**Kick-off: indoor drone-soccer quadcopter**

Clubs and schools want a small quadcopter in an open protective ball, for drone soccer and indoor practice. It is flown by sight. We plan 5,000 a year, sold without a battery.

**Size and mass**
- At most 175 mm across, over everything.
- At most 100 g without the pack.

**Supply**
- Players own three-cell packs of 11.1 V and at least 600 mAh, up to 60 × 31 × 18 mm and 60 g, with XT30 plugs. Pulling the plug must isolate the motors.

**Flight**
- One three-minute set of brisk play per pack, at about 100 W.
- Full thrust at least 2.5 times the weight with the pack.

**Knocks**
- The ball is often stopped from 3 m/s within 10 mm. The pack must stay put.
- A thumb presses the crown with 30 N. A finger pushes the tip of the rear lamp unit forward with 20 N.
- A flat wall or floor must never reach a blade.
- Play goes on in unheated halls, down to −10 °C.

**Must fit**
- Control boards with the standard 25.5 mm square M2 mount.
- Propellers on the standard mount: 1.5 mm shaft and two M2 screws 5 mm apart.
- A later video kit: a 14 mm wide camera held by M2 side screws, and a 4 mm antenna that leaves at the top.
- A micro-USB plug of up to 10.6 × 8.5 mm, without taking the electronics' cover off.
- Two lamps that show the rear to players and referee, and a buzzer.

**Making it**
We assemble in house. Our suppliers cover plastic and rubber moulding, printing, casting, machining, presswork, sheet cutting, heat treatment, plating and circuit board assembly. Motor parts, fasteners and electrical parts can come from catalogues.

---

## What the brief asks of the machine

I aim for 79.9 g without the pack, but plan for 90 g plus a 60 g pack: 0.150 × 9.81 = 1.47 N. Hovering takes 0.37 N a rotor, and 2.5 times the weight takes 0.92 N.

Stopping from 3 m/s in 10 mm makes the pack tug with 0.060 × 3² / (2 × 0.010) = 27 N on average, and with twice that at the peak, as the ball springs. This, and the thumb on the crown, size the ball's poles.

A 600 mAh pack holds 0.6 × 3,600 × 11.1 = 24 kJ. With 80 % of it used, 100 W lasts 192 s, just over one set.

## Propellers set the ball

The ball grows with the propellers, as their tips need room from each other and from the ribs. I keep 11.1 mm between neighbouring tips and 8.85 mm from the farthest tip to the ring's outside.

| Choice | Options | Decision |
|---|---|---|
| Propeller | 1.6 inch: ball of 131 mm | Loses: 64 % of the disc area, so about 25 % more ideal hovering power |
| | **2 inch: ball of 156 mm** | Taken, but must grow to 170 mm, as shown below |
| | 2.5 inch: ball of 187 mm | Loses: over the 175 mm limit |
| Motors | On top of the frame | Lose: the blades come within 18.4 mm of the centre and would strike the canopy |
| | **Under the frame** | Taken: the pack lies 24 mm below the propeller screws |
| Ball | Split upright | Loses: the frame would cross the joint, and its seats would need slides |
| | **Split at the equator** | Taken: the rims clamp the frame, and both halves draw along the pole |
| Frame | Flat laminate with a bolted camera bracket | Loses: more pieces, and the stress does not call for it |
| | **One moulding** | Taken |

The motors stand on an 87.5 mm diagonal. At the propellers' height the nearest rib is over 3 mm from the tips. A stop that flexes the ball by the full 10 mm would bring the wall to the blades, so the ribs must move out by 7 mm: 156 + 14 = 170 mm.

## A ball that gives, a frame that holds

The halves share one pattern of ribs, 1.7 mm wide and 2.9 mm deep. Each has a rim 3 mm high and a flattened pole, so that the ball stands. An impact polypropylene copolymer, tough to −20 °C, lets it flex in the cold.

Two by two bars, 1.9 × 3.3 mm, close each pole. The lower grid is the pack's floor, and a non-slip strap runs under two of its bars. At the peak of 2 × 27 = 54 N, one bar alone with fixed ends would see 27 N × 47.5 mm / 8 = 160 N·mm. Over 3.3 mm³ that is 49 MPa, too much for polypropylene, which yields at about 25 MPa. The bars must be 6.3 mm deep: 160 / 12.3 = 13 MPa, for some 2 g more. The ribs that hold their ends are only 3 mm deep, though, and ends quite free to turn would double the 13 MPa to 26 MPa. The crossing bars take a share, but unless a sum shows that it is enough, those ribs must deepen too. Either way this needs a test.

The frame is 3 mm thick, in PA6-GF30, which resists creep under the warm motors' screws. A rotor lifts up to 1.7 N. Even if the ball carried none of it, the 3.2 mm cross bar at the hub would see 1.7 × 43.8 / 4.8 = 16 MPa, of some 100 MPa when damp. Knocks load it more, and are still to be worked out. The two plastics shrink differently, so the frame's tips have 0.35 mm of play in the rims and their screw eyes are radial slots.

## Four rotors at 50,000 rpm

Each propeller should give 1.25 N for 7.7 mN·m at 50,000 rpm, by estimate. A wound 1203 stator of 6,500 rpm per volt gives 1.47 mN·m per ampere, so 7 A make 10.3 mN·m. Hovering needs 7.7 × 0.37 / 1.25 = 2.3 mN·m, against 6.6 mN·m at a steady 4.5 A. No gearing is needed.

Two flanged bearings, 1.5 × 4 × 2 mm, sit 6.5 mm apart. Lift presses the bell toward its base, so the shaft's clip carries none of it. At 58,000 rpm each 0.053 g magnet pulls outward with 13 N, and the steel ring behind it takes that.

## Electronics in the middle

The control board stands diamond-wise on four silicone grommets, 3.3 mm above the frame. A carrier over it holds the receiver and the capacitor, and a canopy closes the stack. Four long screws from below thread into the canopy alone.

Three wires per motor run under each arm, inside cloth tape, and round the board's edge to their pads. The battery leads and the tail unit's wires share the rear spoke. The XT30 hangs under the ring at the rear. The receiver's aerial follows one rear arm.

The lamps and buzzer share an upright board. Each half of the ball carries half of its case, so closing the ball shuts the board in.

## What each piece is made of

| Piece | Material | Process and what it asks |
|---|---|---|
| Ball halves | PP | Injection moulded; drafted ribs, no slides |
| Frame | PA6-GF30 | Injection moulded; two channels pass each other to leave each camera hole |
| Canopy, carrier | ABS | Injection moulded; openings face the draw |
| Propellers, two hands | PC | Injection moulded; blades about 1.1 mm thick over their outer half |
| Motor base, bell cap | Aluminium 6061-T6 | Turned, milled, anodised; tube or spigot turned in one chucking with its bore |
| Flux ring | Mild steel | Turned from tube, nickel plated |
| Shaft | Stainless steel 420 | Headed, turned, hardened, ground |
| Centre plate | Phenolic laminate | Drilled and routed |
| Control and tail boards | FR4 | Etched, placed, soldered |

5,000 machines a year are enough to justify moulds. The 20,000 bases and 20,000 caps suit bar-fed turning. Stators, magnets, bearings, clips, screws, grommets, receiver, capacitor, buzzer, plugs, strap and tape are bought.

## Putting it together and taking it apart

1. Build the motors and balance their bells. Screw them under the frame.
2. Set the board on its posts and solder its leads while it lies open.
3. Add carrier, capacitor, receiver, canopy and centre plate. Drive the four stack screws.
4. Tape the wires and fit the propellers.
5. Bring up the lower half, thread the strap, stand the tail board in its slot and tie the power lead.
6. Fit the upper half and drive nine ring screws from above.

Taking the lower half right off means undoing the nine screws, lifting out the tail board and cutting one cable tie.

## Check against the brief

- **At most 175 mm across:** met, 156 mm, or 156.4 mm over the cable tie; 170.4 mm once the ball has grown.
- **At most 100 g:** to be weighed. The estimate of about 90 g leaves 10 g for the larger ball and deeper bars. Ball and frame, some 40 g, grow by 9 %, or 4 g, and the bars add 2 g: about 96 g. My own goal of 79.9 g is missed by some 10 g now, and by some 16 g then.
- **Pack and XT30:** met. The largest pack enters by an opening over 40 mm wide, and its corners reach 34 mm from the axis, where the ball leaves over 43 mm. Pulling the plug isolates the motors; there is no fuse.
- **Three-minute set at 100 W:** to be tested. The 192 s leave little reserve, and a pack at −10 °C gives less: I must time it cold, and ask whether packs can start warm.
- **Thrust of 2.5 times the weight:** to be tested. The estimate is 4 × 1.25 / 1.47 = 3.4, or 3.3 with the larger ball.
- **Pack held in a 3 m/s stop:** missed until the bars are 6.3 mm deep; then to be tested first, as the bars and their ends are the weak spot. Endwise only the strap's grip holds the pack; if it slides, the grid needs end stops.
- **Thumb on the crown:** missed until the bars are 6.3 mm deep; then to be tested. On one bar alone, 30 N × 47.5 mm / 8 = 178 N·mm makes 54 MPa now and 14 MPa then, or 29 MPa with ends quite free to turn, so the ribs there matter here too.
- **Finger on the lamp unit:** to be tested.
- **Flat walls kept off the blades:** met at rest, with over 4 mm from the tips to a wall leaning on ring and ribs; missed at 10 mm of flex until the ball has grown; the flexing ball is to be tested.
- **−10 °C:** the ball's grade covers it; the whole machine is to be tested.
- **Board and propeller mounts:** met: M2 on a 25.5 mm square; a 1.5 mm shaft and two M2 screws 5 mm apart.
- **Camera and antenna:** met, with at least 14.4 mm for the camera and a hole of at least 4.4 mm for the antenna. The receiver and capacitor take the room that a transmitter would want, so the video kit must move them.
- **Micro-USB:** met; the canopy has a 12 mm wide notch. Its top is 6.3 mm above the board, and the plug reaches about 1.4 + 8.5 / 2 = 5.7 mm.
- **Rear lamps and buzzer:** the buzzer and two lamp windows are drawn, the lamps not yet. Sight and sound across a hall are to be tested.

More weak spots remain. Fingers fit through the ball's openings, and the XT30 hangs beside a rotor. The radio must therefore stay disarmed while anyone holds the ball, and the pack must be unplugged before any work on it. A knock could also swing the joined plugs into the blades, so they need a tie to the ball, which isn't in the model yet. Besides obeying the radio's arming switch, the control board is set to cut the motors when a blade is blocked, though a hard knock may then drop the ball. Full throttle on a fresh pack can draw 28 A through the one control board, so that is for bursts only, and the board is set to cut back to 4 × 4.5 = 18 A after a time found by test. The blades are thicker than the air would like, because our moulder needs that wall.

The model that follows has neither the larger ball nor the deeper bars yet. Next:

1. Redraw ball and frame for 170 mm, and work out how ribs, screw places, tail unit and cable runs move out with them, and how bars 6.3 mm deep run into the shallower ribs. Then weigh and knock them. Release waits for this.
2. Try both motor cut-backs, and find the time for the second. Release waits for this too.

design.py (build123d, millimetres) builds the pieces and their assembly, and ends with product, the parts list, where each made piece names the folder of its shop programs. Its other words: bodies: what moves as one, the first standing still; joins: how the copies of a body hold; joints: a tree, each at 0 in the pose drawn; flexible: thin and springy; cables: drawn only; order: each copy with the way it comes from, and how far; show: about six seconds of the product at work; in_place: wound, tied or threaded where it sits; carries: the load of its use; yearly: how many are made in a year; spec: the ratings, loads, sizes and flows of such a product; aside: pushed off its place meanwhile; drives: what moves each axis; tools: tool points with their payload; balances: it walks, flies, swims or balances. Part 1 of 2:

FILE: design.py
"""Caged soccer quadcopter, 156 mm: the version that is flown by sight, as it is sold, without its pack."""
import functools
import math

from build123d import *


# Heights count from the equator; the assembly stands POLE higher, on the floor. The nose points to -y.
UP = (Align.CENTER, Align.CENTER, Align.MIN)
DOWN = (Align.CENTER, Align.CENTER, Align.MAX)
DIAGONALS = (225, 315, 45, 135)
DRAFT, PIN_DRAFT = 1, 0.6
SHUT_OFF = 3.2  # edges along which the halves of a mould shut on each other lean so far

# Cage
BALL_R = 78
RIB_OUT_R, RIB_IN_R = 77.7, 74.8
POLE = 69  # the flat crown, and the foot
CROWN_T, CROWN_BLEND = 3, 18
RIM_H, RIM_EDGE = 3, 1.2
RIB_W, RIB_EDGE, RIB_DRAFT, RIB_BLEND = 1.7, 0.55, 0.75, 1.6
ROOT_R = 1.3  # where a rib meets the rim, and where the crown's bars cross
ARCH = (13, 24.6)  # rib centre lines in plan: across a lobe, and out along it
ARCH_R = 12
KNOT = (26.2, 46.2)
APEX = 42.6
BRACE_Y = 48.8
INNER_LEAN, OUTER_LEAN = 10, 12.5
KEEL_LAND, KEEL_DROP, KEEL_LEAN = 0.55, 0.3, 25  # the outer ribs end inside in a square land
GRID = 10  # the crown's bars lie this far to each side of the pole
GRID_W, GRID_H, GRID_TOP, GRID_KINK, GRID_BEND = 1.9, 3.3, 64, 17, 4
ARM_LUG_R, ARM_LUG_D = 72.4, 6.2
LUG_R, LUG_D = 73, 5
NOSE_X, TAIL_X = 8.6, 15.4
BOSS_H, ARM_BOSS_H = 5, 7.2  # the lower half's screw bosses
ARM_SCREW_D, ARM_SCREW_L, RIM_SCREW_D, RIM_SCREW_L = 2, 10, 1.6, 8  # lengths
CLEAR, PILOT = 0.2, 0.8  # a screw's clearance; a pilot hole's share of its screw
SEAT_PLAY, SHRINK_PLAY = 0.35, 0.6  # round the frame's tips in the rims, and along their radial slots: frame and cage shrink differently
GATE_ROOM = 0.6  # more behind the tail fork's tips, for what is left of the frame's gate

# Frame
FRAME_T, FRAME_EDGE = 3, 0.5
MOTOR_R = 87.5 / 2
HUB, HUB_WINDOW, HUB_CROSS = 36.4, 30, 3.2
STACK = 25.5  # standard whoop board mount: 25.5 square, M2
STACK_R = STACK / math.sqrt(2)
STACK_BOSS_D = 6.4
POST_D, POST_H = 4.6, 1.5  # the grommets stand on these posts, and the stack screws pass freely through them
ARM_W, TIP_W, EYE_D = 6.4, 4.6, 5.4
GROOVE_W, GROOVE_H = 2, 1.2
PAD = ((-8.4, ARM_W / 2), (-4, 6.8), (4.4, 6.8), (8.4, TIP_W / 2))  # along the arm from the motor, and across
PAD_R, RELIEF_D = 3, 4
MOUNT_PCD = 9  # standard micro motor mount: four M2 on 9
SPINE_W, FORK_W, SPOKE_W = 3.2, 2.8, 2
SIDE_FORK, SIDE_TIP = 50.5, (71.8, 23.5)
NOSE_FORK, NOSE_KNEE = 48, 53.5
TAIL_FORK, TAIL_KNEE = 61, (7, 62)
FORK_EYE_D, PIN_D, PIN_H = 4.4, 1.8, 1.4
CHEEK_Y, CHEEK_FOOT, CHEEK_HEAD, CHEEK_TOP = -60.5, 7.4, 6.2, 13.5  # the cheeks take a standard 14 mm nano camera
CHEEK_R, CAMERA_Z = 1.5, 9.5
CHEEK_WEB, HEAD_SEAT, HEAD_SEAT_W = 8.4, 9.3, 3.8  # from the middle to where a cheek's two channels meet, and to the seat of the camera screw's head
M2, M2_CLEAR, M2_PITCH = 2, 2.2, 0.4

# Centre plate
PLATE_T, PLATE_W, PLATE_L = 1, 21, 29
PLATE_EAR_D, PLATE_R = 6, 1.5
PLATE_WINDOW = ((2.4, 9.5), (8.6, 9.5), (2.4, 16.5))
PLATE_WINDOW_R, PLATE_HOLE_Y, PLATE_HOLE_D = 0.8, 13.8, 1.6

# Motor 1203
BASE_T, LEG_W, LEG_BLEND = 2.2, 3.8, 2.4
SHOULDER_D, TUBE_D, TUBE_TOP = 6.4, 5.4, 8
GLUE_GAP = 0.04
BEARING_BORE, BEARING_D, BEARING_W, BEARING_FLANGE_D, BEARING_FLANGE_T = 1.5, 4, 2, 5, 0.6  # F681XZZ
BEARING_SEAT = 4.03  # room for retaining compound
RACE_D, BALL_TRACK, BALL_D = 2.2, 2.5, 0.7
RECESS_D, RECESS_H = 5.3, 0.7
STATOR_D, STATOR_H, STATOR_Z, SLOTS = 12, 3, 4.4, 9
YOKE_D, TOOTH_W, SHOE_T, SLOT_GAP, END_TURN = 6.9, 1.1, 0.5, 0.9, 1.1
BELL_D, BELL_BORE, BELL_Z, BELL_H = 15.5, 13.9, 3.9, 4.8
MAGNETS, MAGNET_T, MAGNET_H, MAGNET_ARC = 12, 0.8, 3.2, 24
CAP_RIM, SPIGOT_H, SPIGOT_BORE, CAP_FLOOR, CAP_TOP, CAP_FACE_D, CAP_BOSS = 1, 1.1, 12.4, 9.2, 12, 8.6, 1
RING_PRESS = 0.02  # centres the ring on the cap's spigot; the magnets' epoxy bonds it there
COMB_H, POCKET_ARC = 0.8, 25  # teeth on the spigot space the magnets
PUTTY = (0.4, 0.3, 15)  # a dab that balances the bell: depth, height, arc; its size and place differ from bell to bell
VENTS, VENT_R, VENT_W, VENT_ARC = 6, 5.3, 1.7, 24
PROP_SCREWS = 5  # standard T-mount: a 1.5 shaft and two M2, 5 apart
SHAFT_D, SHAFT_FOOT, SHAFT_TOP, COLLAR_D, COLLAR_PRESS = 1.5, -1.4, 15.5, 2, 0.02
FLANGE_D, FLANGE_RELIEF = 2.8, 0.2  # the cap is pressed home on the shaft's flange, which bears on the inner ring alone
SHAFT_PLAY, END_PLAY = 0.01, 0.1
SHIM_D, SHIM_T = 2.4, 0.2
CLIP_BORE, CLIP_D, CLIP_T = 1.2, 3.25, 0.3  # DIN 6799 1.2
CLIP_GROOVE = 0.5  # as wide as the narrowest blade
EDGE = 0.15
BELL_TOP = BELL_Z + BELL_H
MAGNET_TOP, SEAT_TOP = BELL_TOP - SPIGOT_H, CAP_TOP - 0.1
INNER_Z = RECESS_H - BEARING_FLANGE_T  # the lower bearing's outer face
OUTER_Z = TUBE_TOP + BEARING_FLANGE_T
CLIP_Z = INNER_Z - SHIM_T - END_PLAY - CLIP_T
MOTOR_SCREW_L, PROP_SCREW_L = 5, 6

# Propeller, 2 inch
PROP_HUB_D, PROP_HUB_H, PROP_HOLE_D, BLADES = 8.6, 4, 2.1, 4
BLADE_ROOT = (3, 2.8, -2.9, 2)  # under the bell each blade flares into the hub
BLADE = (BLADE_ROOT, (7, 3.4, -2.9, 1.25), (12, 5.2, -4, 1.15), (17, 4.9, -4, 1.1), (21.5, 3.3, -3.7, 1.1), (25.2, 0.9, -3.2, 1.1))  # radius, leading edge, trailing edge, thickness
BLADE_NOSE, BLADE_TAIL, TRAILING_EDGE = 1.4, 1, 0.3  # an elliptic nose and a tapered tail; between them the blade is as thick as the least wall in PC
BLADE_PITCH, BLADE_STEEPEST, BLADE_Z, CAMBER = 28, 28, -2.1, 0.03  # 1.25 N for 7.7 mN m at 50,000 rpm, 6.9 A at 12 V
PROP_TURN = (5, -5, 0, 0)
PROP_Z = -FRAME_T / 2 - CAP_TOP

# Stack
GROMMET_D, GROMMET_WAIST, GROMMET_FLANGE = 4.6, 3, 1.8  # as fitted: each flange is 2 when free
BOARD, BOARD_T, BOARD_R = 32, 1.2, 3.2
GROMMET_Z = FRAME_T / 2 + POST_H
BOARD_Z = GROMMET_Z + GROMMET_FLANGE
BOARD_TOP = BOARD_Z + BOARD_T
PAD_ROW, PHASE_PITCH = 14.4, 2.8  # from the board's centre to its edge pads, and between a motor's pads
PHASE_MIDDLE = dict(zip(DIAGONALS, (1.5, 1.5, 5.4, 5.4)))  # along the edge, toward the side spoke
SUPPLY_PADS, SUPPLY_HOLE = ((7, 13.6), (2.4, 13.6)), 2  # on the board: plus, minus
CAN_PADS, CAN_HOLE = ((5.5, 9.6), (3, 9.6)), 0.8
TAIL_PADS = ((8.4, 3.4), (8.4, 5), (8.4, 6.6))  # 5 V, buzzer, ground
RADIO_PADS = ((-3.4, -PAD_ROW), (-5, -PAD_ROW), (-6.6, -PAD_ROW))  # 5 V, signal, ground
USB_AT = (13.4, 4.7)  # on the board: a micro-B socket
CARRIER_Z, CARRIER_TOP, CARRIER_T = BOARD_TOP + GROMMET_FLANGE, 12.5, 1.2
CARRIER, CARRIER_BAR, CARRIER_BRIDGE, SLEEVE_D = 28.5, 3, 13, 5.2
PILOT_D, PILOT_H = 3.2, 0.8  # the canopy's bosses enter the carrier's sleeves
STACK_SCREW_L = 20
RECEIVER, RECEIVER_Y, FOAM_T = (17, 11, 3), -4, 1
CAN_D, CAN_L, CAN_AT = 6.3, 11, (5.5, 5.5)

# Canopy: an eight-sided dome, sized across its flats
CANOPY_RIM, CANOPY_WALL = 10.8, 1
CANOPY = ((21, 13.3), (14.6, 24.8), (3, 31))  # skirt, flank, top
NOTCH_W, TOP_HOLE_D, TOP_COLLAR = 7, 4.3, (6.2, 5)
USB_NOTCH = (12, 1.5)  # clears the largest standard micro-USB plug, 10.6 x 8.5
SHORT_SLOT, LONG_SLOT = (7, 14, 3.4), (11.5, 19.5, 2.6)  # from, to, width
CANOPY_BOSS_D, CANOPY_HOLE_H = 4, 6.6

# Tail unit: half of its case stands on each rim, and the board is shut in between them
CASE_W, CASE_H, CASE_R = 14, 30, 0.9
CASE_FRONT, CASE_BACK, CASE_FOOT = 68.9, 73.6, (77.3, 2)  # its back leans from the rim to the tip, inside the ribs
SHELF_Y = 71.5  # the rim is wider from the case to the two screws beside it
TAIL_BOARD, TAIL_BOARD_R, TAIL_BOARD_Y, BOARD_PLAY = (10.8, 27, 1), 1, 71.3, 0.05
LEDGE, LAMP_ROOM, LAMP_Z, LAMP_WINDOW = 0.8, (3.3, 1.1), 8, 4  # the lamps' room: its depth at the rim and at the tip
BUZZER_D, BUZZER_H, BUZZER_Z = 9, 5.5, 1
BUZZER_PINS, BUZZER_HOLE = 4, 0.8
TAIL_SOCKET, TAIL_PLUG, TAIL_PLUG_Z = (5, 2.9, 4.3), (4, 1.8, 5), -8.5  # JST SH, three poles
TAIL_PLUG_OUT = 2  # of its socket

# Strap, tapes and lead
STRAP_W, STRAP_T, PILE_T = 10, 1, 1.4
STRAP = ((-23, -GRID_TOP), (18, -GRID_TOP), (16.5, -48), (5, -39), (-6, -43), (-20, -53))  # inside the loop, which runs under both bars: x, z
STRAP_R = 6
BUCKLE_WIRE, BUCKLE_L = 1.4, 6.5
TAPE_T, ARM_TAPE, SPINE_TAPE, AERIAL_TAPE = 0.3, (21.5, 34.5), (29.5, 50), (54, 66)
PHASE_D, SIGNAL_D, LEAD_D, AERIAL_D = 0.8, 0.7, 2, 0.8
XT30, XT30_PINS = (10.2, 5.2, 13), 5  # standard XT30 plug
SHRINK_D, SHRINK_R, SHRINK_BEND, SHRINK_RUN, HANG = 2.8, 72.5, 6, 6, 30  # the sleeved ends of its leads
TIE_ANGLE, TIE_Z, TIE_W, TIE_T, TIE_HEAD = 74, -8, 2.5, 1, (3.6, 4.4, 4.5)


def polar(radius, angle):
    return radius * math.cos(math.radians(angle)), radius * math.sin(math.radians(angle))


def tan(angle):
    return math.tan(math.radians(angle))


def on_circle(radius, x):
    return math.sqrt(radius**2 - x**2)


def both_sides(points):
    return [(side * x, y) for x, y in points for side in (1, -1)]


ARM_LUGS = [polar(ARM_LUG_R, a) for a in DIAGONALS]
NOSE_LUGS = both_sides([(NOSE_X, -on_circle(LUG_R, NOSE_X))])
TAIL_LUGS = both_sides([(TAIL_X, on_circle(LUG_R, TAIL_X))])
RIM_LUGS = [(0, -LUG_R), (LUG_R, 0), (-LUG_R, 0)]
STACK_HOLES = [polar(STACK_R, a) for a in (0, 90, 180, 270)]
MOTORS = [polar(MOTOR_R, a) for a in DIAGONALS]


def rounded_outline(corners):
    """A closed outline through corners (x, y, radius)."""
    with BuildSketch(mode=Mode.PRIVATE) as outline:
        Polygon(*[c[:2] for c in corners], align=None)
        for x, y, radius in corners:
            if radius:
                fillet(outline.vertices().sort_by_distance((x, y, 0))[0], radius)
    face = outline.sketch.face()
    return face if face.normal_at().Z > 0 else -face


def strut(a, b, width):
    """A round-ended bar in plan."""
    with BuildSketch(mode=Mode.PRIVATE) as bar:
        SlotCenterPoint(((a[0] + b[0]) / 2, (a[1] + b[1]) / 2), b, width)
    return bar.sketch


def radial_slots(places, width):
    """Slots that point at the pole: they centre the frame in the cage, whichever shrinks more."""
    with BuildSketch(mode=Mode.PRIVATE) as slots:
        for x, y in places:
            with Locations((x, y)):
                SlotCenterToCenter(SHRINK_PLAY, width, rotation=math.degrees(math.atan2(y, x)))
    return slots.sketch


# ---------------------------------------------------------------- cage

def dome(radius, top, blend):
    """A half ball with a flat crown."""
    with BuildPart(mode=Mode.PRIVATE) as ball:
        with BuildSketch(Plane.XZ) as half:
            Circle(radius)
            Rectangle(radius, top, align=Align.MIN, mode=Mode.INTERSECT)
            fillet(half.vertices().group_by(Axis.Y)[-1].sort_by(Axis.X)[-1], blend)
        revolve(axis=Axis.Z)
    return ball.part


def rib_keel():
    """The ridge along the inside of an outer rib, whose flank would else meet the ball's inside in a knife edge."""
    across = Vector(*polar(1, OUTER_LEAN))
    flank = across.dot(Vector(APEX, APEX)) + RIB_W / 2
    crest, radius, depth = flank - KEEL_LAND, on_circle(RIB_IN_R, flank) - KEEL_DROP, RIB_OUT_R - RIB_IN_R
    with BuildPart(mode=Mode.PRIVATE) as keel:
        with BuildSketch(Plane.XY.rotated((0, 0, OUTER_LEAN))):
            Polygon((crest, radius), (crest + depth, radius), (crest - depth * tan(KEEL_LEAN), radius + depth), align=None)
        revolve(axis=Axis((0, 0, 0), across), revolution_arc=90)
        apex = Plane.YZ.rotated((0, 0, -45))
        split(bisect_by=apex, keep=Keep.BOTTOM)
        mirror(about=apex)
    return keel.part


def cage_room():
    with BuildPart(mode=Mode.PRIVATE) as room:
        add(dome(RIB_IN_R, POLE - CROWN_T, CROWN_BLEND - CROWN_T))
        keel = rib_keel()
        with PolarLocations(0, 4):
            add(keel, mode=Mode.SUBTRACT)
    return room.part


def window(corners):
    """One drafted opening between ribs; corners (x, y, radius) run anticlockwise on the ribs' centre lines."""
    top = POLE + 1

    def half_rib(x, y):
        height = min(POLE, math.sqrt(max(RIB_OUT_R**2 - x * x - y * y, 0)))
        return RIB_W / 2 - (top - height) * tan(RIB_DRAFT)

    flanks = []
    for a, b in zip(corners, corners[1:] + corners[:1]):
        inward = (Vector(*b[:2]) - Vector(*a[:2])).normalized().rotate(Axis.Z, 90)
        start, end = (Vector(*c[:2]) + inward * half_rib(*c[:2]) for c in (a, b))
        flanks.append((start, end - start))
    points = [p + u * ((q - p).cross(v).Z / u.cross(v).Z) for (p, u), (q, v) in zip(flanks[-1:] + flanks, flanks)]
    outline = rounded_outline([(p.X, p.Y, c[2]) for p, c in zip(points, corners)])
    return Solid.extrude_taper(Pos(0, 0, top) * -outline, (0, 0, -top - 1), RIB_DRAFT)


def cage_windows():
    """The crown's opening, and the openings of one quarter."""
    beyond = BALL_R + 4
    inner_foot = (KNOT[0] - (beyond - KNOT[1]) * tan(INNER_LEAN), beyond, 0)
    outer_foot = (APEX - (beyond - APEX) * tan(OUTER_LEAN), beyond, 0)
    brace = (APEX - (BRACE_Y - APEX) * tan(OUTER_LEAN), BRACE_Y, RIB_BLEND)
    left = lambda c: (-c[0], c[1], c[2])
    across = lambda c: (c[1], c[0], c[2])
    lobe = [(*ARCH, ARCH_R - RIB_W / 2), (*KNOT, 4 * RIB_BLEND), inner_foot]
    strip = [(*KNOT, RIB_BLEND), brace, outer_foot, inner_foot]
    quarter = [lobe + [left(c) for c in lobe[::-1]], strip, [left(c) for c in strip[::-1]],
               [(APEX, APEX, RIB_BLEND), across(outer_foot), outer_foot]]
    eighth = [brace, (*KNOT, RIB_BLEND), (*ARCH, ARCH_R + RIB_W / 2)]
    star = [across(c) for c in eighth[::-1]] + [(APEX, APEX, RIB_BLEND)] + eighth
    turned = lambda c, a: (*tuple(Vector(*c[:2]).rotate(Axis.Z, a))[:2], c[2])
    return window([turned(c, a) for a in (0, 90, 180, 270) for c in star]), [window(w) for w in quarter]


def rib_root(start, lean):
    """The blends between the rim and both flanks of the rib that runs out from start."""
    half, toe = RIB_W / 2 + 0.05, RIM_H - 0.05
    flank = [(half + ROOT_R + 0.1, RIM_H / 2, 0), (half + ROOT_R + 0.1, toe, 0), (half, toe, ROOT_R), (half, toe + ROOT_R + 0.1, 0)]
    with BuildPart(mode=Mode.PRIVATE) as root:
        with BuildSketch(Plane(start, x_dir=polar(-1, lean), z_dir=polar(1, 90 + lean))):
            add(rounded_outline(flank + [(-x, z, r) for x, z, r in flank[::-1]]))
        extrude(amount=BALL_R / 2)
        Cylinder(RIB_OUT_R - RIB_EDGE - 0.1, BALL_R, mode=Mode.INTERSECT)
    return root.part


def grid_side(drop):
    """The top of a crown bar from the side, or its underside if it drops by the bar's depth."""
    end, top = ARCH[1] + 0.2, POLE - 0.3
    half = [(GRID_KINK + drop / 3, GRID_TOP - drop, GRID_BEND + drop), (end - 1.4 + drop / 3, top - drop, 0), (end, top - drop, 0)]
    return [(-y, z, r) for y, z, r in half[::-1]] + half


@functools.cache
def cage_shell():
    """What both halves share: ribs, rim and crown grid."""
    crown, quarter = cage_windows()
    with BuildPart(mode=Mode.PRIVATE) as bar:
        with BuildSketch(Plane.XZ):
            add(rounded_outline(grid_side(GRID_H) + grid_side(0)[::-1]))
        extrude(amount=GRID_W / 2, both=True)
        backs = [f for f in bar.faces() if f.normal_at().Z > 0.5]
        chamfer([e for f in backs for e in f.edges() if abs(e.center().Y) > GRID_W / 4], RIB_EDGE / 2)
    roots = [rib_root(KNOT, INNER_LEAN), rib_root((APEX, APEX), OUTER_LEAN)]
    with BuildPart(mode=Mode.PRIVATE) as shell:
        add(dome(RIB_OUT_R, POLE, CROWN_BLEND))
        add(crown, mode=Mode.SUBTRACT)
        with PolarLocations(0, 4):
            add(quarter, mode=Mode.SUBTRACT)
        skin = [f for f in shell.faces() if f.normal_at(f.edges()[0] @ 0.5).Z > 0.9 or f.geom_type in (GeomType.SPHERE, GeomType.TORUS)]
        edges = [e for f in skin for e in f.edges()]
        fillet([e for e in edges if edges.count(e) == 1 and e.center().Z > 1], RIB_EDGE)
        with BuildSketch(Plane.XZ):
            add(rounded_outline([(0, 0, 0), (BALL_R, 0, 0), (BALL_R - RIM_H * tan(DRAFT), RIM_H, RIM_EDGE), (0, RIM_H, 0)]))
        revolve(axis=Axis.Z)
        with PolarLocations(0, 4):
            add(roots + [root.mirror(Plane.YZ) for root in roots])
        add(cage_room(), mode=Mode.SUBTRACT)
        with PolarLocations(GRID, 4):
            add(bar.part, rotation=(0, 0, 90))
        with BuildSketch(Plane.XY.offset(GRID_TOP)), GridLocations(2 * GRID, 2 * GRID, 2, 2):  # the blends where the bars cross
            Rectangle(GRID_W + 2 * ROOT_R, GRID_W + 2 * ROOT_R)
            with GridLocations(GRID_W + 2 * ROOT_R, GRID_W + 2 * ROOT_R, 2, 2):
                Circle(ROOT_R + 0.05, mode=Mode.SUBTRACT)
        extrude(amount=-GRID_H)
    return shell.part


def frame_seats():
    """The pockets in each rim that take the frame's tips."""
    with BuildPart(mode=Mode.PRIVATE) as seats:
        with BuildSketch():
            for a in DIAGONALS:
                add(strut(polar(ARM_LUG_R - EYE_D, a), polar(ARM_LUG_R, a), EYE_D + 2 * SEAT_PLAY))
            with Locations(*NOSE_LUGS):
                Circle(FORK_EYE_D / 2 + SEAT_PLAY)
            for x, y in TAIL_LUGS:
                add(strut((x, y), (x, y + GATE_ROOM), FORK_EYE_D + 2 * SEAT_PLAY))
            for x, y in both_sides([SIDE_TIP, (SIDE_TIP[0], -SIDE_TIP[1])]):
                add(strut((math.copysign(SIDE_FORK, x), 0), (x, y), SPOKE_W + 2 * SEAT_PLAY))
        extrude(amount=FRAME_T / 2)
    return seats.part


def cage_lugs(lower):
    """Places, diameter, foot, top and hole of each kind of lug: the upper half clears the screws, the lower takes them."""
    top = BOSS_H if lower else RIM_H
    hole = lambda d: round(d * PILOT, 1) if lower else d + CLEAR
    return [(ARM_LUGS, ARM_LUG_D, FRAME_T / 2, ARM_BOSS_H if lower else top, hole(ARM_SCREW_D)), (TAIL_LUGS, LUG_D, FRAME_T / 2, top, hole(RIM_SCREW_D)),
            (RIM_LUGS, LUG_D, 0, top, hole(RIM_SCREW_D)), (NOSE_LUGS, LUG_D, FRAME_T / 2, RIM_H, PIN_D + CLEAR)]


def tapered(*levels):
    """A straight loft through rectangles about x = 0: (height, width, front, back, corner radius)."""
    with BuildPart(mode=Mode.PRIVATE) as body:
        for z, width, front, back, corner in levels:
            with BuildSketch(Plane.XY.offset(z)):
                add(rounded_outline([(width / 2, front, corner), (width / 2, back, corner), (-width / 2, back, corner), (-width / 2, front, corner)]))
        loft(ruled=True)
    return body.part


def tail_case():
    """One half of the tail unit's case, and the shelf that ties it to the screws."""
    (back, foot), top = CASE_FOOT, CASE_H / 2
    lean = (top - foot) * tan(DRAFT)
    with BuildPart(mode=Mode.PRIVATE) as case:
        add(tapered(*[(z, CASE_W, CASE_FRONT, back, CASE_R) for z in (0, foot)], (top, CASE_W - 2 * lean, CASE_FRONT + lean, CASE_BACK, CASE_R)))
        fillet(case.faces().sort_by(Axis.Z)[-1].edges(), CASE_R - 0.1)
        with Locations((0, SHELF_Y)):
            Box(2 * TAIL_X, RIB_IN_R + 0.1 - SHELF_Y, RIM_H, align=(Align.CENTER, Align.MIN, Align.MIN))
    return case.part


def tail_room():
    """What the case is hollowed by, from the equator: the board's slot, the open front, the lamps' room and a groove that runs out as their window."""
    width, length, thick = TAIL_BOARD
    end, lip, window = length / 2 + BOARD_PLAY, length / 2 - LEDGE, LAMP_Z + LAMP_WINDOW / 2
    front, back, middle = TAIL_BOARD_Y - thick - BOARD_PLAY, TAIL_BOARD_Y + BOARD_PLAY, TAIL_BOARD_Y - thick / 2
    clear, slope = width - 2 * LEDGE, end * tan(PIN_DRAFT)
    skin = CASE_FOOT[0] + (CASE_BACK - CASE_FOOT[0]) * (window - CASE_FOOT[1]) / (CASE_H / 2 - CASE_FOOT[1]) + CLEAR
    with BuildPart(mode=Mode.PRIVATE) as room:
        add(tapered((0, width + CLEAR + 2 * slope, front - slope, back + slope, 0), (end, width + CLEAR, front, back, 0)))
        add(tapered((0, clear + 2 * CLEAR, CASE_FRONT - 4, middle, 0), (lip, clear + 2 * CLEAR - 2 * lip * tan(SHUT_OFF), CASE_FRONT - 4, middle, 0)))
        add(tapered((0, clear + 2 * slope, middle, back + LAMP_ROOM[0], 0), (lip, clear, middle, back + LAMP_ROOM[1], 0)))
        add(tapered((0, LAMP_WINDOW + 2 * window * tan(SHUT_OFF), middle, skin + window * tan(SHUT_OFF), 0), (window, LAMP_WINDOW, middle, skin, 0)))
    return room.part


def cage_half(lower):
    with BuildPart() as cage:
        add(cage_shell())
        add(tail_case())
        add(tail_room(), mode=Mode.SUBTRACT)
        with Locations((0, CASE_BACK + 1, LAMP_Z - LAMP_WINDOW / 2)):  # the window's sill
            Box(LAMP_WINDOW, LAMP_WINDOW, LAMP_WINDOW - CLEAR, align=UP, mode=Mode.SUBTRACT)
        for places, d, foot, top, hole in cage_lugs(lower):
            with Locations(*[(x, y, foot) for x, y in places]):
                Cone(d / 2, d / 2 - (top - foot) * tan(DRAFT), top - foot, align=UP)
            for x, y in places:  # a web as wide as the lug ties it into the rim
                with Locations(Plane((x, y, foot), x_dir=(x, y, 0), z_dir=(0, 0, 1))):
                    Box(RIB_IN_R + 1 - math.hypot(x, y), d - 2 * CLEAR, RIM_H - foot, align=(Align.MIN, Align.CENTER, Align.MIN))
        add(frame_seats(), mode=Mode.SUBTRACT)
        for places, d, foot, top, hole in cage_lugs(lower):
            if places is NOSE_LUGS:  # they take the frame's pins
                extrude(radial_slots(places, hole), top, mode=Mode.SUBTRACT)
            else:
                with Locations(*places):
                    Cylinder(hole / 2, top, align=UP, mode=Mode.SUBTRACT)
    return cage.part


def make_upper_cage():
    return cage_half(lower=False)


def make_lower_cage():
    return cage_half(lower=True)


# ---------------------------------------------------------------- frame

def cheek_channel(floor, width, way, lean=SHUT_OFF):
    """A round-ended channel in the right cheek that ends at the camera's screw: way 1 comes up its outer face, -1 down its inner one."""
    run, half = CHEEK_TOP, width / 2
    mouth = half + run * tan(SHUT_OFF if way > 0 else DRAFT)
    with BuildPart(mode=Mode.PRIVATE) as channel:
        with BuildSketch(Plane((floor, CHEEK_Y, CAMERA_Z), x_dir=(0, 1, 0), z_dir=(1, 0, -tan(lean)))):
            add(rounded_outline([(mouth, -way * run, 0), (half, way * half, half - 0.02), (-half, way * half, half - 0.02), (-mouth, -way * run, 0)]))
        extrude(amount=way * FORK_W)
    return channel.part


def cheek_channels(way):
    """Where the outer and the inner channel pass each other they leave the screw's hole."""
    right = [cheek_channel(CHEEK_WEB, M2_CLEAR, 1), cheek_channel(HEAD_SEAT, HEAD_SEAT_W, 1, DRAFT)] if way > 0 else [cheek_channel(CHEEK_WEB + 0.02, M2_CLEAR + 0.1, -1)]
    return right + [channel.mirror(Plane.YZ) for channel in right]


def make_frame():
    with BuildPart(mode=Mode.PRIVATE) as cheek:
        with BuildSketch(Plane.XY.offset(FRAME_T / 2 - FRAME_EDGE - 0.2)):
            RectangleRounded(FORK_W - 0.06, CHEEK_FOOT, FRAME_EDGE)
        with BuildSketch(Plane.XY.offset(CHEEK_TOP)):
            RectangleRounded(FORK_W - 0.4, CHEEK_HEAD, FRAME_EDGE)
        loft()
        with BuildSketch(Plane.YZ):
            add(rounded_outline([(CHEEK_FOOT, 0, 0), (CHEEK_HEAD / 2 - 0.2, CHEEK_TOP - 0.05, 2 * CHEEK_R), (0.2 - CHEEK_HEAD / 2, CHEEK_TOP - 0.05, 2 * CHEEK_R), (-CHEEK_FOOT, 0, 0)]))
        extrude(amount=FORK_W, both=True, mode=Mode.INTERSECT)
    pad = [(MOTOR_R + s, t, PAD_R) for s, t in PAD]
    side = [(HUB_WINDOW / 2, ARM_W / 2, 0), *pad, (ARM_LUG_R - 1, TIP_W / 2, 0)]
    arm = rounded_outline([(s, -t, r) for s, t, r in side] + side[::-1])
    with BuildPart() as frame:
        with BuildSketch(Plane.XY.offset(-FRAME_T / 2)) as plan:
            Rectangle(HUB, HUB, rotation=45)
            with PolarLocations(0, 4, start_angle=45):
                add(arm)
            with Locations(*ARM_LUGS):
                Circle(EYE_D / 2)
            add(strut((0, -NOSE_FORK), (0, TAIL_FORK), SPINE_W))
            add(strut((-SIDE_FORK, 0), (SIDE_FORK, 0), SPOKE_W))
            for s in (1, -1):
                for y in (SIDE_TIP[1], -SIDE_TIP[1]):
                    add(strut((s * SIDE_FORK, 0), (s * SIDE_TIP[0], y), SPOKE_W))
                add(strut((0, -NOSE_FORK), (s * NOSE_X, -NOSE_KNEE), FORK_W))
                add(strut((s * NOSE_X, -NOSE_KNEE), (s * NOSE_X, NOSE_LUGS[0][1]), FORK_W))
                add(strut((0, TAIL_FORK), (s * TAIL_KNEE[0], TAIL_KNEE[1]), FORK_W))
                add(strut((s * TAIL_KNEE[0], TAIL_KNEE[1]), (s * TAIL_X, TAIL_LUGS[0][1]), FORK_W))
            with Locations(*NOSE_LUGS, *TAIL_LUGS):
                Circle(FORK_EYE_D / 2)
            roots = [v for v in plan.vertices() if abs(abs(v.X) + abs(v.Y) - HUB / math.sqrt(2)) < 0.01]
            fillet(roots, PAD_R)
        extrude(amount=FRAME_T)
        fillet([e for f in frame.faces().filter_by(Axis.Z) for e in f.edges()], FRAME_EDGE)
        with BuildSketch() as windows:
            Rectangle(HUB_WINDOW, HUB_WINDOW, rotation=45)
            for a in (45, 135):
                Rectangle(HUB, HUB_CROSS, rotation=a, mode=Mode.SUBTRACT)
            with Locations(*STACK_HOLES):
                Circle(STACK_BOSS_D / 2 + 0.2, mode=Mode.SUBTRACT)
            fillet(windows.vertices(), 1)
            with Locations(*MOTORS):
                Circle(RELIEF_D / 2)
                with PolarLocations(MOUNT_PCD / 2, 4):
                    Circle(M2_CLEAR / 2)
            add(radial_slots(ARM_LUGS, M2_CLEAR))
            add(radial_slots(TAIL_LUGS, RIM_SCREW_D + CLEAR))
        extrude(amount=FRAME_T, both=True, mode=Mode.SUBTRACT)
        with Locations(*[(x, y, FRAME_T / 2) for x, y in STACK_HOLES]):
            Cylinder(POST_D / 2, POST_H, align=UP)
        with Locations(*STACK_HOLES):
            Cylinder(M2_CLEAR / 2, FRAME_T + 2 * POST_H, mode=Mode.SUBTRACT)
        with BuildSketch(Plane.XY.offset(-FRAME_T / 2)):  # the outer arms are channels
            for a in DIAGONALS:
                add(strut(polar(MOTOR_R + PAD[-1][0] + GROOVE_W, a), polar(ARM_LUG_R - EYE_D, a), GROOVE_W))
        extrude(amount=GROOVE_H, mode=Mode.SUBTRACT)
        with Locations(*NOSE_LUGS):
            Cylinder(PIN_D / 2, FRAME_T + 2 * PIN_H)
        chamfer([e for e in frame.edges() if abs(e.center().Z) > FRAME_T / 2 + PIN_H - 0.01], 0.3)
        with Locations(*both_sides([(NOSE_X, CHEEK_Y)])):
            add(cheek.part)
        for channel in cheek_channels(1) + cheek_channels(-1):
            add(channel, mode=Mode.SUBTRACT)
    return frame.part


def make_centre_plate():
    x, y, ear, tip = PLATE_W / 2, PLATE_L / 2, PLATE_EAR_D / 2, STACK_R + PLATE_EAR_D / 2
    quarter = [(tip, ear, ear - 0.1), (x, ear, PLATE_R), (x, y - 2, PLATE_R), (ear - 0.8, tip, ear - 0.1)]
    half = quarter + [(-a, b, r) for a, b, r in quarter[::-1]]
    with BuildPart() as plate:
        with BuildSketch():
            add(rounded_outline(half + [(-a, -b, r) for a, b, r in half]))
            for sx, sy in ((1, 1), (-1, 1), (-1, -1), (1, -1)):
                add(rounded_outline([(sx * a, sy * b, PLATE_WINDOW_R) for a, b in PLATE_WINDOW]), mode=Mode.SUBTRACT)
            with Locations(*STACK_HOLES):
                Circle(M2_CLEAR / 2, mode=Mode.SUBTRACT)
            with Locations((0, PLATE_HOLE_Y), (0, -PLATE_HOLE_Y)):
                Circle(PLATE_HOLE_D / 2, mode=Mode.SUBTRACT)
        extrude(amount=PLATE_T)
    return plate.part


# ---------------------------------------------------------------- motor

def turned(profile):
    """A body of revolution from its half section (radius, height)."""
    with BuildPart(mode=Mode.PRIVATE) as body:
        with BuildSketch(Plane.XZ):
            Polygon(*profile, align=None)
        revolve(axis=Axis.Z)
    return body.part


def base_outline():
    with BuildSketch(mode=Mode.PRIVATE) as legs:
        for a in (0, 90):
            SlotCenterToCenter(MOUNT_PCD, LEG_W, rotation=a)
        fillet([v for v in legs.vertices() if math.hypot(v.X, v.Y) < LEG_W], LEG_BLEND)
    return legs.sketch


def make_motor_base():
    tube, bore = (TUBE_D - GLUE_GAP) / 2, BEARING_SEAT / 2
    with BuildPart() as base:
        extrude(base_outline(), BASE_T)
        add(turned([(0, 0), (SHOULDER_D / 2, 0), (SHOULDER_D / 2, STATOR_Z), (tube, STATOR_Z), (tube, TUBE_TOP - EDGE), (tube - EDGE, TUBE_TOP), (0, TUBE_TOP)]))
        add(turned([(0, 0), (RECESS_D / 2, 0), (RECESS_D / 2, RECESS_H), (bore + EDGE, RECESS_H), (bore, RECESS_H + EDGE),
                    (bore, TUBE_TOP - EDGE), (bore + EDGE, TUBE_TOP), (0, TUBE_TOP)]), mode=Mode.SUBTRACT)
        with PolarLocations(MOUNT_PCD / 2, 4):
            Cylinder(M2 / 2, BASE_T, align=UP, mode=Mode.SUBTRACT)
    return base.part


def make_stator_core():
    with BuildPart() as core:
        with BuildSketch():
            Circle(STATOR_D / 2)
            Circle(STATOR_D / 2 - SHOE_T, mode=Mode.SUBTRACT)
            with PolarLocations(STATOR_D / 2, SLOTS, start_angle=180 / SLOTS):
                Rectangle(4 * SHOE_T, SLOT_GAP, mode=Mode.SUBTRACT)
            with PolarLocations(0, SLOTS):
                Rectangle(STATOR_D / 2 - SHOE_T / 2, TOOTH_W, align=(Align.MIN, Align.CENTER))
            Circle(YOKE_D / 2)
            Circle(TUBE_D / 2, mode=Mode.SUBTRACT)
        extrude(amount=STATOR_H)
    return core.part


def make_winding():
    root, tip = YOKE_D / 2 + 0.1, STATOR_D / 2 - SHOE_T - 0.35
    with BuildPart(mode=Mode.PRIVATE) as coil:
        for r in (root, tip):
            with BuildSketch(Plane.YZ.offset(r)), Locations((0, STATOR_H / 2)):
                RectangleRounded(2 * r * tan(180 / SLOTS) - 0.2, STATOR_H + 2 * END_TURN, END_TURN)
        loft()
        Box(STATOR_D, TOOTH_W, STATOR_H, align=UP, mode=Mode.SUBTRACT)
    with BuildPart() as winding:
        with PolarLocations(0, SLOTS):
            add(coil.part)
        add(turned([(root - 0.2, -0.7), (root + 0.4, -0.7), (root + 0.4, -0.2), (root - 0.2, -0.2)]))  # the links between the coils
    return winding.part


def make_bearing_outer():
    bore, r, flange = RACE_D / 2 + 0.1, BEARING_D / 2, BEARING_FLANGE_D / 2
    with BuildPart() as ring:
        add(turned([(bore, 0.1), (r - 0.3, 0.1), (r - 0.3, 0), (flange, 0), (flange, BEARING_FLANGE_T), (r, BEARING_FLANGE_T), (r, BEARING_W), (bore, BEARING_W)]))
        with Locations((0, 0, BEARING_W / 2)):  # the row of balls
            Torus(BALL_TRACK / 2, BALL_D / 2)
    return ring.part


def tube(bore, outside, height):
    with BuildPart() as ring:
        Cylinder(outside / 2, height, align=UP)
        Cylinder(bore / 2, height, align=UP, mode=Mode.SUBTRACT)
    return ring.part


def make_bearing_inner():
    with BuildPart() as ring:
        add(tube(BEARING_BORE, RACE_D, BEARING_W))
        with Locations((0, 0, BEARING_W / 2)):
            Torus(BALL_TRACK / 2, BALL_D / 2 + 0.01, mode=Mode.SUBTRACT)
    return ring.part


def make_flux_ring():
    with BuildPart() as ring:
        add(tube(BELL_BORE, BELL_D, BELL_H))
        chamfer(ring.faces().sort_by(Axis.Z)[0].edges(), EDGE)
    return ring.part


def sector(radius, depth, height, arc):
    """A piece of a ring about +x, inside that radius and under z = 0."""
    with BuildPart() as piece:
        with BuildSketch(Plane.XZ.rotated((0, 0, -arc / 2))), Locations((radius, 0)):
            Rectangle(depth, height, align=Align.MAX)
        revolve(axis=Axis.Z, revolution_arc=arc)
    return piece.part


def make_magnet():
    return sector((BELL_BORE - GLUE_GAP) / 2, MAGNET_T, MAGNET_H, MAGNET_ARC)


def make_putty():
    return sector(BELL_BORE / 2, *PUTTY)


def make_bell_cap():
    spigot, foot, bore = (BELL_BORE + RING_PRESS) / 2, MAGNET_TOP - COMB_H, COLLAR_D / 2
    pocket = sector(BELL_D / 2, 2 * MAGNET_T, MAGNET_H, POCKET_ARC)
    with BuildPart() as cap:
        add(turned([(bore, CAP_FLOOR + 0.1), (bore + 0.1, CAP_FLOOR), (SPIGOT_BORE / 2, CAP_FLOOR), (SPIGOT_BORE / 2, foot), (spigot - EDGE, foot), (spigot, foot + EDGE),
                    (spigot, BELL_TOP), (BELL_D / 2, BELL_TOP), (BELL_D / 2, BELL_TOP + CAP_RIM), (CAP_FACE_D / 2, CAP_TOP - CAP_BOSS), (CAP_FACE_D / 2, CAP_TOP), (bore, CAP_TOP)]))
        with Locations((0, 0, MAGNET_TOP)), PolarLocations(0, MAGNETS):
            add(pocket, mode=Mode.SUBTRACT)
        with BuildSketch(Plane.XY.offset(CAP_FLOOR)):
            for k in range(VENTS):
                with BuildLine(mode=Mode.PRIVATE) as middle:
                    CenterArc((0, 0), VENT_R, 360 * k / VENTS - VENT_ARC / 2 + 180 / VENTS, VENT_ARC)
                SlotArc(middle.edge(), VENT_W)
            with Locations((PROP_SCREWS / 2, 0), (-PROP_SCREWS / 2, 0)):
                Circle(M2 / 2)
        extrude(amount=CAP_TOP - CAP_FLOOR, mode=Mode.SUBTRACT)
    return cap.part


def make_shaft():
    r, collar, groove = (SHAFT_D - SHAFT_PLAY) / 2, (COLLAR_D + COLLAR_PRESS) / 2, CLIP_BORE / 2
    with BuildPart() as shaft:
        add(turned([(0, SHAFT_FOOT), (r - EDGE, SHAFT_FOOT), (r, SHAFT_FOOT + EDGE), (r, CLIP_Z), (groove, CLIP_Z), (groove, CLIP_Z + CLIP_GROOVE),
                    (r, CLIP_Z + CLIP_GROOVE), (r, OUTER_Z), (RACE_D / 2, OUTER_Z), (FLANGE_D / 2, OUTER_Z + FLANGE_RELIEF), (FLANGE_D / 2, CAP_FLOOR),
                    (collar, CAP_FLOOR), (collar, SEAT_TOP - EDGE), (collar - EDGE, SEAT_TOP), (r, SEAT_TOP),
                    (r, SHAFT_TOP - EDGE), (r - EDGE, SHAFT_TOP), (0, SHAFT_TOP)]))
    return shaft.part


def make_shim():
    return tube(SHAFT_D + 0.05, SHIM_D, SHIM_T)


def make_clip():
    with BuildPart() as clip:
        with BuildSketch():
            Circle(CLIP_D / 2)
            Circle(CLIP_BORE / 2, mode=Mode.SUBTRACT)
            Polygon((0, -0.4), (CLIP_D / 2, -0.8), (CLIP_D / 2, 0.8), (0, 0.4), align=None, mode=Mode.SUBTRACT)
        extrude(amount=CLIP_T)
    return clip.part


# ---------------------------------------------------------------- propellers

def blade_point(row, along, over=0):
    """A point of a blade's section: so far along the chord from its nose (0) to its tail (1), and so high over the cambered mean line."""
    radius, lead, trail, _ = row
    chord, slope = lead - trail, min(BLADE_PITCH / (2 * math.pi * radius), tan(BLADE_STEEPEST))
    return lead - chord * along, BLADE_Z + chord * (slope * (0.5 - along) + 4 * CAMBER * along * (1 - along)) + over


def make_propeller_ccw():
    with BuildPart(mode=Mode.PRIVATE) as blade:
        for row in BLADE:
            radius, lead, trail, thick = row
            nose, tail = BLADE_NOSE / (lead - trail), 1 - BLADE_TAIL / (lead - trail)
            with BuildSketch(Plane.YZ.offset(radius)):
                with BuildLine():
                    Spline(*[blade_point(row, nose * (1 - x), thick / 2 * z) for x, z in (polar(1, a) for a in range(-90, 91, 30))])
                    for side in (1, -1):
                        ThreePointArc(*[blade_point(row, along, side * thick / 2) for along in (nose, 0.5, tail)])
                    Polyline(*[blade_point(row, along, over / 2) for along, over in ((tail, thick), (1, TRAILING_EDGE), (1, -TRAILING_EDGE), (tail, -thick))])
                make_face()
        loft()
    with BuildPart() as propeller:
        Cone(PROP_HUB_D / 2 + PROP_HUB_H * tan(PIN_DRAFT), PROP_HUB_D / 2, PROP_HUB_H, align=DOWN)
        with PolarLocations(0, BLADES):
            add(blade.part)
        Cylinder(SHAFT_D / 2, PROP_HUB_H, align=DOWN, mode=Mode.SUBTRACT)
        with Locations((PROP_SCREWS / 2, 0), (-PROP_SCREWS / 2, 0)):
            Cone(PROP_HOLE_D / 2, PROP_HOLE_D / 2 + PROP_HUB_H * tan(PIN_DRAFT), PROP_HUB_H, align=DOWN, mode=Mode.SUBTRACT)
    return propeller.part


def make_propeller_cw():
    with BuildPart() as propeller:
        add(make_propeller_ccw())
        mirror(about=Plane.XZ, mode=Mode.REPLACE)
    return propeller.part


# ---------------------------------------------------------------- stack and canopy

def make_control_board():
    with BuildPart() as board:
        with BuildSketch():
            RectangleRounded(BOARD, BOARD, BOARD_R)
            with GridLocations(STACK, STACK, 2, 2):
                Circle(GROMMET_WAIST / 2, mode=Mode.SUBTRACT)
            for pads, hole in ((SUPPLY_PADS, SUPPLY_HOLE), (CAN_PADS, CAN_HOLE)):
                with Locations(*pads):
                    Circle(hole / 2, mode=Mode.SUBTRACT)
        extrude(amount=BOARD_T)
    return board.part


def make_grommet():
    with BuildPart() as grommet:
        with BuildSketch(Plane.XZ):
            for z in (0, GROMMET_FLANGE + BOARD_T):
                add(rounded_outline([(M2 / 2, z, 0), (GROMMET_D / 2, z, 0.4), (GROMMET_D / 2, z + GROMMET_FLANGE, 0.4), (M2 / 2, z + GROMMET_FLANGE, 0)]))
            with Locations((M2 / 2, GROMMET_FLANGE)):
                Rectangle((GROMMET_WAIST - M2) / 2, BOARD_T, align=Align.MIN)
        revolve(axis=Axis.Z)
    return grommet.part


def make_carrier():
    height, inside = CARRIER_TOP - CARRIER_Z, CARRIER - 2 * CARRIER_BAR
    with BuildPart() as carrier:
        with BuildSketch() as tray:
            Rectangle(inside, inside, rotation=45)
            Rectangle(2 * CARRIER, CARRIER_BRIDGE, mode=Mode.SUBTRACT)
            Rectangle(2 * CARRIER, 2 * (STACK_R - GROMMET_D), mode=Mode.INTERSECT)
            fillet(tray.vertices(), 1)
            openings = tray.faces()
            RectangleRounded(CARRIER, CARRIER, 2, rotation=45)
            add(openings, mode=Mode.SUBTRACT)
        extrude(amount=-CARRIER_T)
        with Locations(*STACK_HOLES):
            Cone(SLEEVE_D / 2 - height * tan(DRAFT), SLEEVE_D / 2, height, align=DOWN)
            Cone(M2_CLEAR / 2 + height * tan(PIN_DRAFT), M2_CLEAR / 2, height, align=DOWN, mode=Mode.SUBTRACT)
            Cone((PILOT_D + CLEAR / 2) / 2, (PILOT_D + 2 * CLEAR) / 2, PILOT_H + CLEAR, align=DOWN, mode=Mode.SUBTRACT)
    return carrier.part


def canopy_body(wall=0):
    """The dome, or the room in it: four barrel vaults that cut each other."""
    (skirt, skirt_z), (flank, flank_z), (top, top_z) = CANOPY
    foot = (skirt - wall + (skirt_z - CANOPY_RIM) * tan(2 * DRAFT), CANOPY_RIM)
    arc = [(skirt - wall, skirt_z - wall / 4), (flank - wall * 0.7, flank_z - wall * 0.7), (top - wall / 4, top_z - wall)]
    with BuildPart(mode=Mode.PRIVATE) as body:
        for k in range(4):
            with BuildSketch(Plane.XZ.rotated((0, 0, 22.5 + 45 * k))):
                with BuildLine():
                    Polyline((0, CANOPY_RIM), foot, arc[0])
                    ThreePointArc(*arc)
                    Line(arc[-1], (0, arc[-1][1]))
                    mirror(about=Plane.YZ)
                make_face()
            extrude(amount=2 * skirt, both=True, mode=Mode.INTERSECT if k else Mode.ADD)
    return body.part


def canopy_notches():
    with BuildPart(mode=Mode.PRIVATE) as notches:
        with Locations((0, 0, CANOPY_RIM)), PolarLocations(STACK_R + NOTCH_W / 2, 4):
            Box(NOTCH_W, NOTCH_W, CARRIER_TOP - CANOPY_RIM, align=UP)
        with Locations(Rot(0, 0, 45) * Pos(CANOPY[0][0], USB_AT[1], CANOPY_RIM)):
            Box(NOTCH_W, *USB_NOTCH, align=UP)
    return notches.part


def make_canopy():
    with BuildPart(mode=Mode.PRIVATE) as bosses:
        for a in (0, 90, 180, 270):
            with BuildSketch(Plane.XY.offset(CARRIER_TOP)):
                add(strut(polar(STACK_R, a), polar(STACK_R + CANOPY_BOSS_D, a), CANOPY_BOSS_D))
            with BuildSketch(Plane.XY.offset(CANOPY[-1][1])):
                add(strut(polar(STACK_R, a), polar(STACK_R + CANOPY_BOSS_D, a), CANOPY_BOSS_D + 0.7))
            loft()
        add(canopy_body(CANOPY_WALL / 2), mode=Mode.INTERSECT)
    with BuildPart() as canopy:
        add(canopy_body())
        add(canopy_body(CANOPY_WALL), mode=Mode.SUBTRACT)
        add(bosses.part)
        add(canopy_notches(), mode=Mode.SUBTRACT)
        with Locations(*[(x, y, CARRIER_TOP) for x, y in STACK_HOLES]):
            Cone((PILOT_D - CLEAR / 2) / 2, (PILOT_D + CLEAR) / 2, PILOT_H, align=DOWN)
        with Locations((0, 0, CANOPY[-1][1] - CANOPY_WALL / 2)):  # the collar that guides the video version's antenna
            Cone(TOP_COLLAR[0] / 2, TOP_COLLAR[0] / 2 + TOP_COLLAR[1] * tan(DRAFT), TOP_COLLAR[1], align=DOWN)
        with Locations((0, 0, CANOPY[-1][1])):
            Cone(TOP_HOLE_D / 2, TOP_HOLE_D / 2 + 2 * TOP_COLLAR[1] * tan(DRAFT), 2 * TOP_COLLAR[1], align=DOWN, mode=Mode.SUBTRACT)
        with BuildSketch(Plane.XY.offset(CANOPY_RIM + 3)):
            for (start, end, width), angle in ((SHORT_SLOT, 0), (LONG_SLOT, 45)):
                with PolarLocations((start + end) / 2, 4, start_angle=angle):
                    SlotOverall(end - start, width)
        extrude(amount=CANOPY[-1][1], mode=Mode.SUBTRACT)
        with Locations(*[(x, y, CARRIER_TOP - PILOT_H) for x, y in STACK_HOLES]):
            Cone(M2 * PILOT / 2, M2 * PILOT / 2 - CANOPY_HOLE_H * tan(PIN_DRAFT), CANOPY_HOLE_H, align=UP, mode=Mode.SUBTRACT)
    return canopy.part


def block(length, width, height, corner):
    with BuildPart() as body:
        with BuildSketch():
            RectangleRounded(length, width, corner)
        extrude(amount=height)
    return body.part


def make_receiver():
    return block(*RECEIVER, 1)


def make_foam_pad():
    return block(RECEIVER[0] - 2, RECEIVER[1] - 3, FOAM_T, 0.5)


def make_capacitor():
    with BuildPart() as can:
        Cylinder(CAN_D / 2, CAN_L)
        fillet(can.edges().filter_by(GeomType.CIRCLE), 0.5)
    return can.part


# ---------------------------------------------------------------- tail unit

def make_tail_board():
    with BuildPart() as board:
        add(block(*TAIL_BOARD, TAIL_BOARD_R))
        with Locations((0, BUZZER_Z)), GridLocations(BUZZER_PINS, 0, 2, 1):
            Hole(BUZZER_HOLE / 2)
    return board.part


def make_buzzer():
    with BuildPart() as buzzer:
        Cylinder(BUZZER_D / 2, BUZZER_H, align=UP)
        fillet(buzzer.edges().sort_by(Axis.Z)[-1], 0.5)
        with Locations((0, 0, BUZZER_H)):
            Hole(1, 1)
        with GridLocations(BUZZER_PINS, 0, 2, 1):
            Cylinder(BUZZER_HOLE / 2 - 0.1, TAIL_BOARD[2] + 0.5, align=DOWN)
    return buzzer.part


def make_tail_socket():
    with BuildPart() as socket:
        Box(*TAIL_SOCKET, align=UP)
        with Locations((0, 0, TAIL_SOCKET[2] + TAIL_PLUG_OUT)):
            Box(*TAIL_PLUG, align=DOWN, mode=Mode.SUBTRACT)
    return socket.part


def make_tail_plug():
    with BuildPart() as plug:
        Box(*TAIL_PLUG, align=DOWN)
        Box(TAIL_SOCKET[0], TAIL_SOCKET[1] - 0.1, TAIL_PLUG_OUT / 2, align=DOWN)
    return plug.part


# ---------------------------------------------------------------- strap, tapes and lead

def strap_layer(inside, outside):
    loop = rounded_outline([(x, z, STRAP_R) for x, z in STRAP])
    with BuildSketch(mode=Mode.PRIVATE) as layer:
        offset(loop, outside, mode=Mode.ADD)
        add(offset(loop, inside, mode=Mode.PRIVATE) if inside else loop, mode=Mode.SUBTRACT)
    return layer.sketch

def buckle_plane():
    """About two thirds of the way up the loop's left side, parallel to the webbing."""
    a, b = Vector(STRAP[0][0], 0, STRAP[0][1]), Vector(STRAP[-1][0], 0, STRAP[-1][1])
    along = (b - a).normalized()
    out = along.cross(Vector(0, 1, 0))
    return Plane(a + (b - a) * 0.68 + out * (STRAP_T + BUCKLE_WIRE / 2), x_dir=along, z_dir=out)


def make_strap():
    with BuildPart() as strap:
        with BuildSketch(Plane.XZ):
            add(strap_layer(0, STRAP_T))
        extrude(amount=STRAP_W / 2, both=True)
        with BuildSketch(Plane(buckle_plane().origin, x_dir=buckle_plane().x_dir, z_dir=(0, 1, 0))):  # its ends, folded round the buckle
            with Locations((BUCKLE_L / 2, 0), (-BUCKLE_L / 2, 0)):
                Circle(BUCKLE_WIRE / 2 + 0.8)
        extrude(amount=STRAP_W / 2 - 0.3, both=True)
        add(make_buckle(), mode=Mode.SUBTRACT)
    return strap.part


def make_strap_pile():
    with BuildPart() as pile:
        with BuildSketch(Plane.XZ):
            add(strap_layer(STRAP_T, STRAP_T + PILE_T))
            with Locations((STRAP[-1][0] + 3, GRID_H + STRAP_T - GRID_TOP)):
                Rectangle(BALL_R, BALL_R, align=Align.MIN, mode=Mode.INTERSECT)
        extrude(amount=STRAP_W / 2, both=True)
    return pile.part


def make_buckle():
    with BuildPart() as buckle:
        with BuildSketch(mode=Mode.PRIVATE) as loop:
            RectangleRounded(BUCKLE_L, STRAP_W + 2 * BUCKLE_WIRE, BUCKLE_WIRE)
        path = buckle_plane() * loop.wire()
        with BuildSketch(Plane(path @ 0, z_dir=path % 0)):
            Circle(BUCKLE_WIRE / 2)
        sweep(path=path)
    return buckle.part


def wrap(corners, span):
    """Cloth tape wound along x, round a section with corners (y, z, radius)."""
    inside = rounded_outline(corners)
    with BuildPart() as tape:
        with BuildSketch(Plane.YZ.offset(span[0])):
            offset(inside, TAPE_T, mode=Mode.ADD)
            add(inside, mode=Mode.SUBTRACT)
        extrude(amount=span[1] - span[0])
    return tape.part


def make_arm_tape():
    y, z = ARM_W / 2, FRAME_T / 2
    under = -z - PHASE_D - 0.3
    return wrap([(y, z, FRAME_EDGE), (-y, z, FRAME_EDGE), (-y, -z - 0.1, FRAME_EDGE), (-2 * PHASE_D, under, 0.4), (2 * PHASE_D, under, 0.4), (y, -z - 0.1, FRAME_EDGE)], ARM_TAPE)


def make_spine_tape():
    y, z = SPINE_W / 2, FRAME_T / 2
    wide, top = LEAD_D + 0.3, z + LEAD_D + SIGNAL_D + 0.7
    return wrap([(y, -z, FRAME_EDGE), (y, 0, 0.5), (wide, z, 0.5), (wide, top, 0.8), (-wide, top, 0.8), (-wide, z, 0.5), (-y, 0, 0.5), (-y, -z, FRAME_EDGE)], SPINE_TAPE)


def make_aerial_tape():
    y, z = TIP_W / 2, FRAME_T / 2
    over = z + AERIAL_D + 0.2
    return wrap([(y, -z, FRAME_EDGE), (y, z + 0.1, FRAME_EDGE), (AERIAL_D, over, 0.4), (-AERIAL_D, over, 0.4), (-y, z + 0.1, FRAME_EDGE), (-y, -z, FRAME_EDGE)], AERIAL_TAPE)


def make_power_plug():
    width, depth, length = XT30
    keyed = lambda inset: rounded_outline([(s * (width / 2 - inset), t * (depth / 2 - inset), (depth / 2 - inset - 0.5) if s > 0 else 0.3) for s, t in ((1, 1), (-1, 1), (-1, -1), (1, -1))])
    with BuildPart() as plug:
        extrude(keyed(0), -length)
        with BuildSketch(Plane.XY.offset(-length)):
            add(keyed(0.6))
            with Locations((XT30_PINS / 2, 0), (-XT30_PINS / 2, 0)):
                Circle(1, mode=Mode.SUBTRACT)
        extrude(amount=length / 2, mode=Mode.SUBTRACT)
    return plug.part


def shrink_path():
    """Down along the rib, then inward to the plug."""
    knee = TIE_Z - TIE_W - SHRINK_BEND * tan(HANG / 2)
    run = polar(SHRINK_RUN, -90 - HANG)
    with BuildLine(mode=Mode.PRIVATE) as path:
        FilletPolyline((SHRINK_R, 0, TIE_Z + TIE_W / 2), (SHRINK_R, 0, knee), (SHRINK_R + run[0], 0, knee + run[1]), radius=SHRINK_BEND)
    return path.wire()


def make_plug_sleeve():
    path = shrink_path()
    with BuildPart() as sleeve:
        with BuildSketch(Plane.XY.offset(TIE_Z + TIE_W / 2)):
            with Locations((SHRINK_R, SHRINK_D / 2 - 0.1), (SHRINK_R, 0.1 - SHRINK_D / 2)):
                Circle(SHRINK_D / 2)
        sweep(path=path)
    return sleeve.part


def make_cable_tie():
    near, far, wide = SHRINK_R - SHRINK_D / 2, on_circle(RIB_OUT_R, TIE_Z + TIE_W / 2), SHRINK_D - 0.1
    loop = rounded_outline([(near, -wide, 1.2), (SHRINK_R + 2, -wide, 1), (far, -0.5, 0.3), (far, 1.9, 0.3), (SHRINK_R + 2, wide, 1), (near, wide, 1.2)])
    with BuildPart() as tie:
        with BuildSketch():
            offset(loop, TIE_T, mode=Mode.ADD)
            add(loop, mode=Mode.SUBTRACT)
        extrude(amount=TIE_W / 2, both=True)
        with Locations((near - 0.1 - TIE_HEAD[0] / 2, -1, 0)):
            Box(*TIE_HEAD)
    return tie.part


def button_screw(length):
    """Button head socket screw M2, after ISO 7380."""
    head, height, key = 3.6, 1.3, 1.3
    with BuildPart() as screw:
        with BuildSketch(Plane.XZ):
            with BuildLine():
                Polyline((key * 0.7, height), (0, height), (0, -length), (M2 / 2 - 0.2, -length), (M2 / 2, 0.2 - length), (M2 / 2, 0), (head / 2, 0), (head / 2, 0.3))
                RadiusArc((head / 2, 0.3), (key * 0.7, height), -head / 2)
            make_face()
        revolve(axis=Axis.Z)
        with BuildSketch(Plane.XY.offset(height)):
            RegularPolygon(key / 2, 6, major_radius=False)
        extrude(amount=-0.9, mode=Mode.SUBTRACT)
    return screw.part


def pan_screw(d, length):
    """Thread-forming pan head screw with a cross recess."""
    head, height = 1.9 * d, 0.7 * d
    with BuildPart() as screw:
        with BuildSketch(Plane.XZ):
            add(rounded_outline([(0, -length, 0), (0.3 * d, -length, 0), (d / 2, 0.3 * d - length, 0), (d / 2, 0, 0), (head / 2, 0, 0), (head / 2, height, 0.4 * d), (0, height, 0)]))
        revolve(axis=Axis.Z)
        with BuildSketch(Plane.XY.offset(height)):
            for a in (0, 90):
                Rectangle(d, d / 4, rotation=a)
        extrude(amount=-height * 0.7, mode=Mode.SUBTRACT)
    return screw.part


if __name__ == "__main__":
    centre = Pos(0, 0, POLE)
    at = lambda x, y, z: Pos(x, y, POLE + z)
    flip = Rot(180, 0, 0)
    stators = [at(x, y, -FRAME_T / 2) * flip for x, y in MOTORS]
    rotors = [at(x, y, -FRAME_T / 2) * Rot(0, 0, a) * flip for (x, y), a in zip(MOTORS, PROP_TURN)]
    hubs = [at(x, y, PROP_Z) * Rot(0, 0, a) for (x, y), a in zip(MOTORS, PROP_TURN)]
    bearings = (Pos(0, 0, INNER_Z), Pos(0, 0, OUTER_Z) * flip)
    tail = at(0, TAIL_BOARD_Y, 0) * Rot(90, 0, 0)
    lead = centre * Rot(0, 0, TIE_ANGLE)

    base, core, winding, outer, inner = make_motor_base(), make_stator_core(), make_winding(), make_bearing_outer(), make_bearing_inner()
    cap, ring, magnet, shaft, shim, clip = make_bell_cap(), make_flux_ring(), make_magnet(), make_shaft(), make_shim(), make_clip()
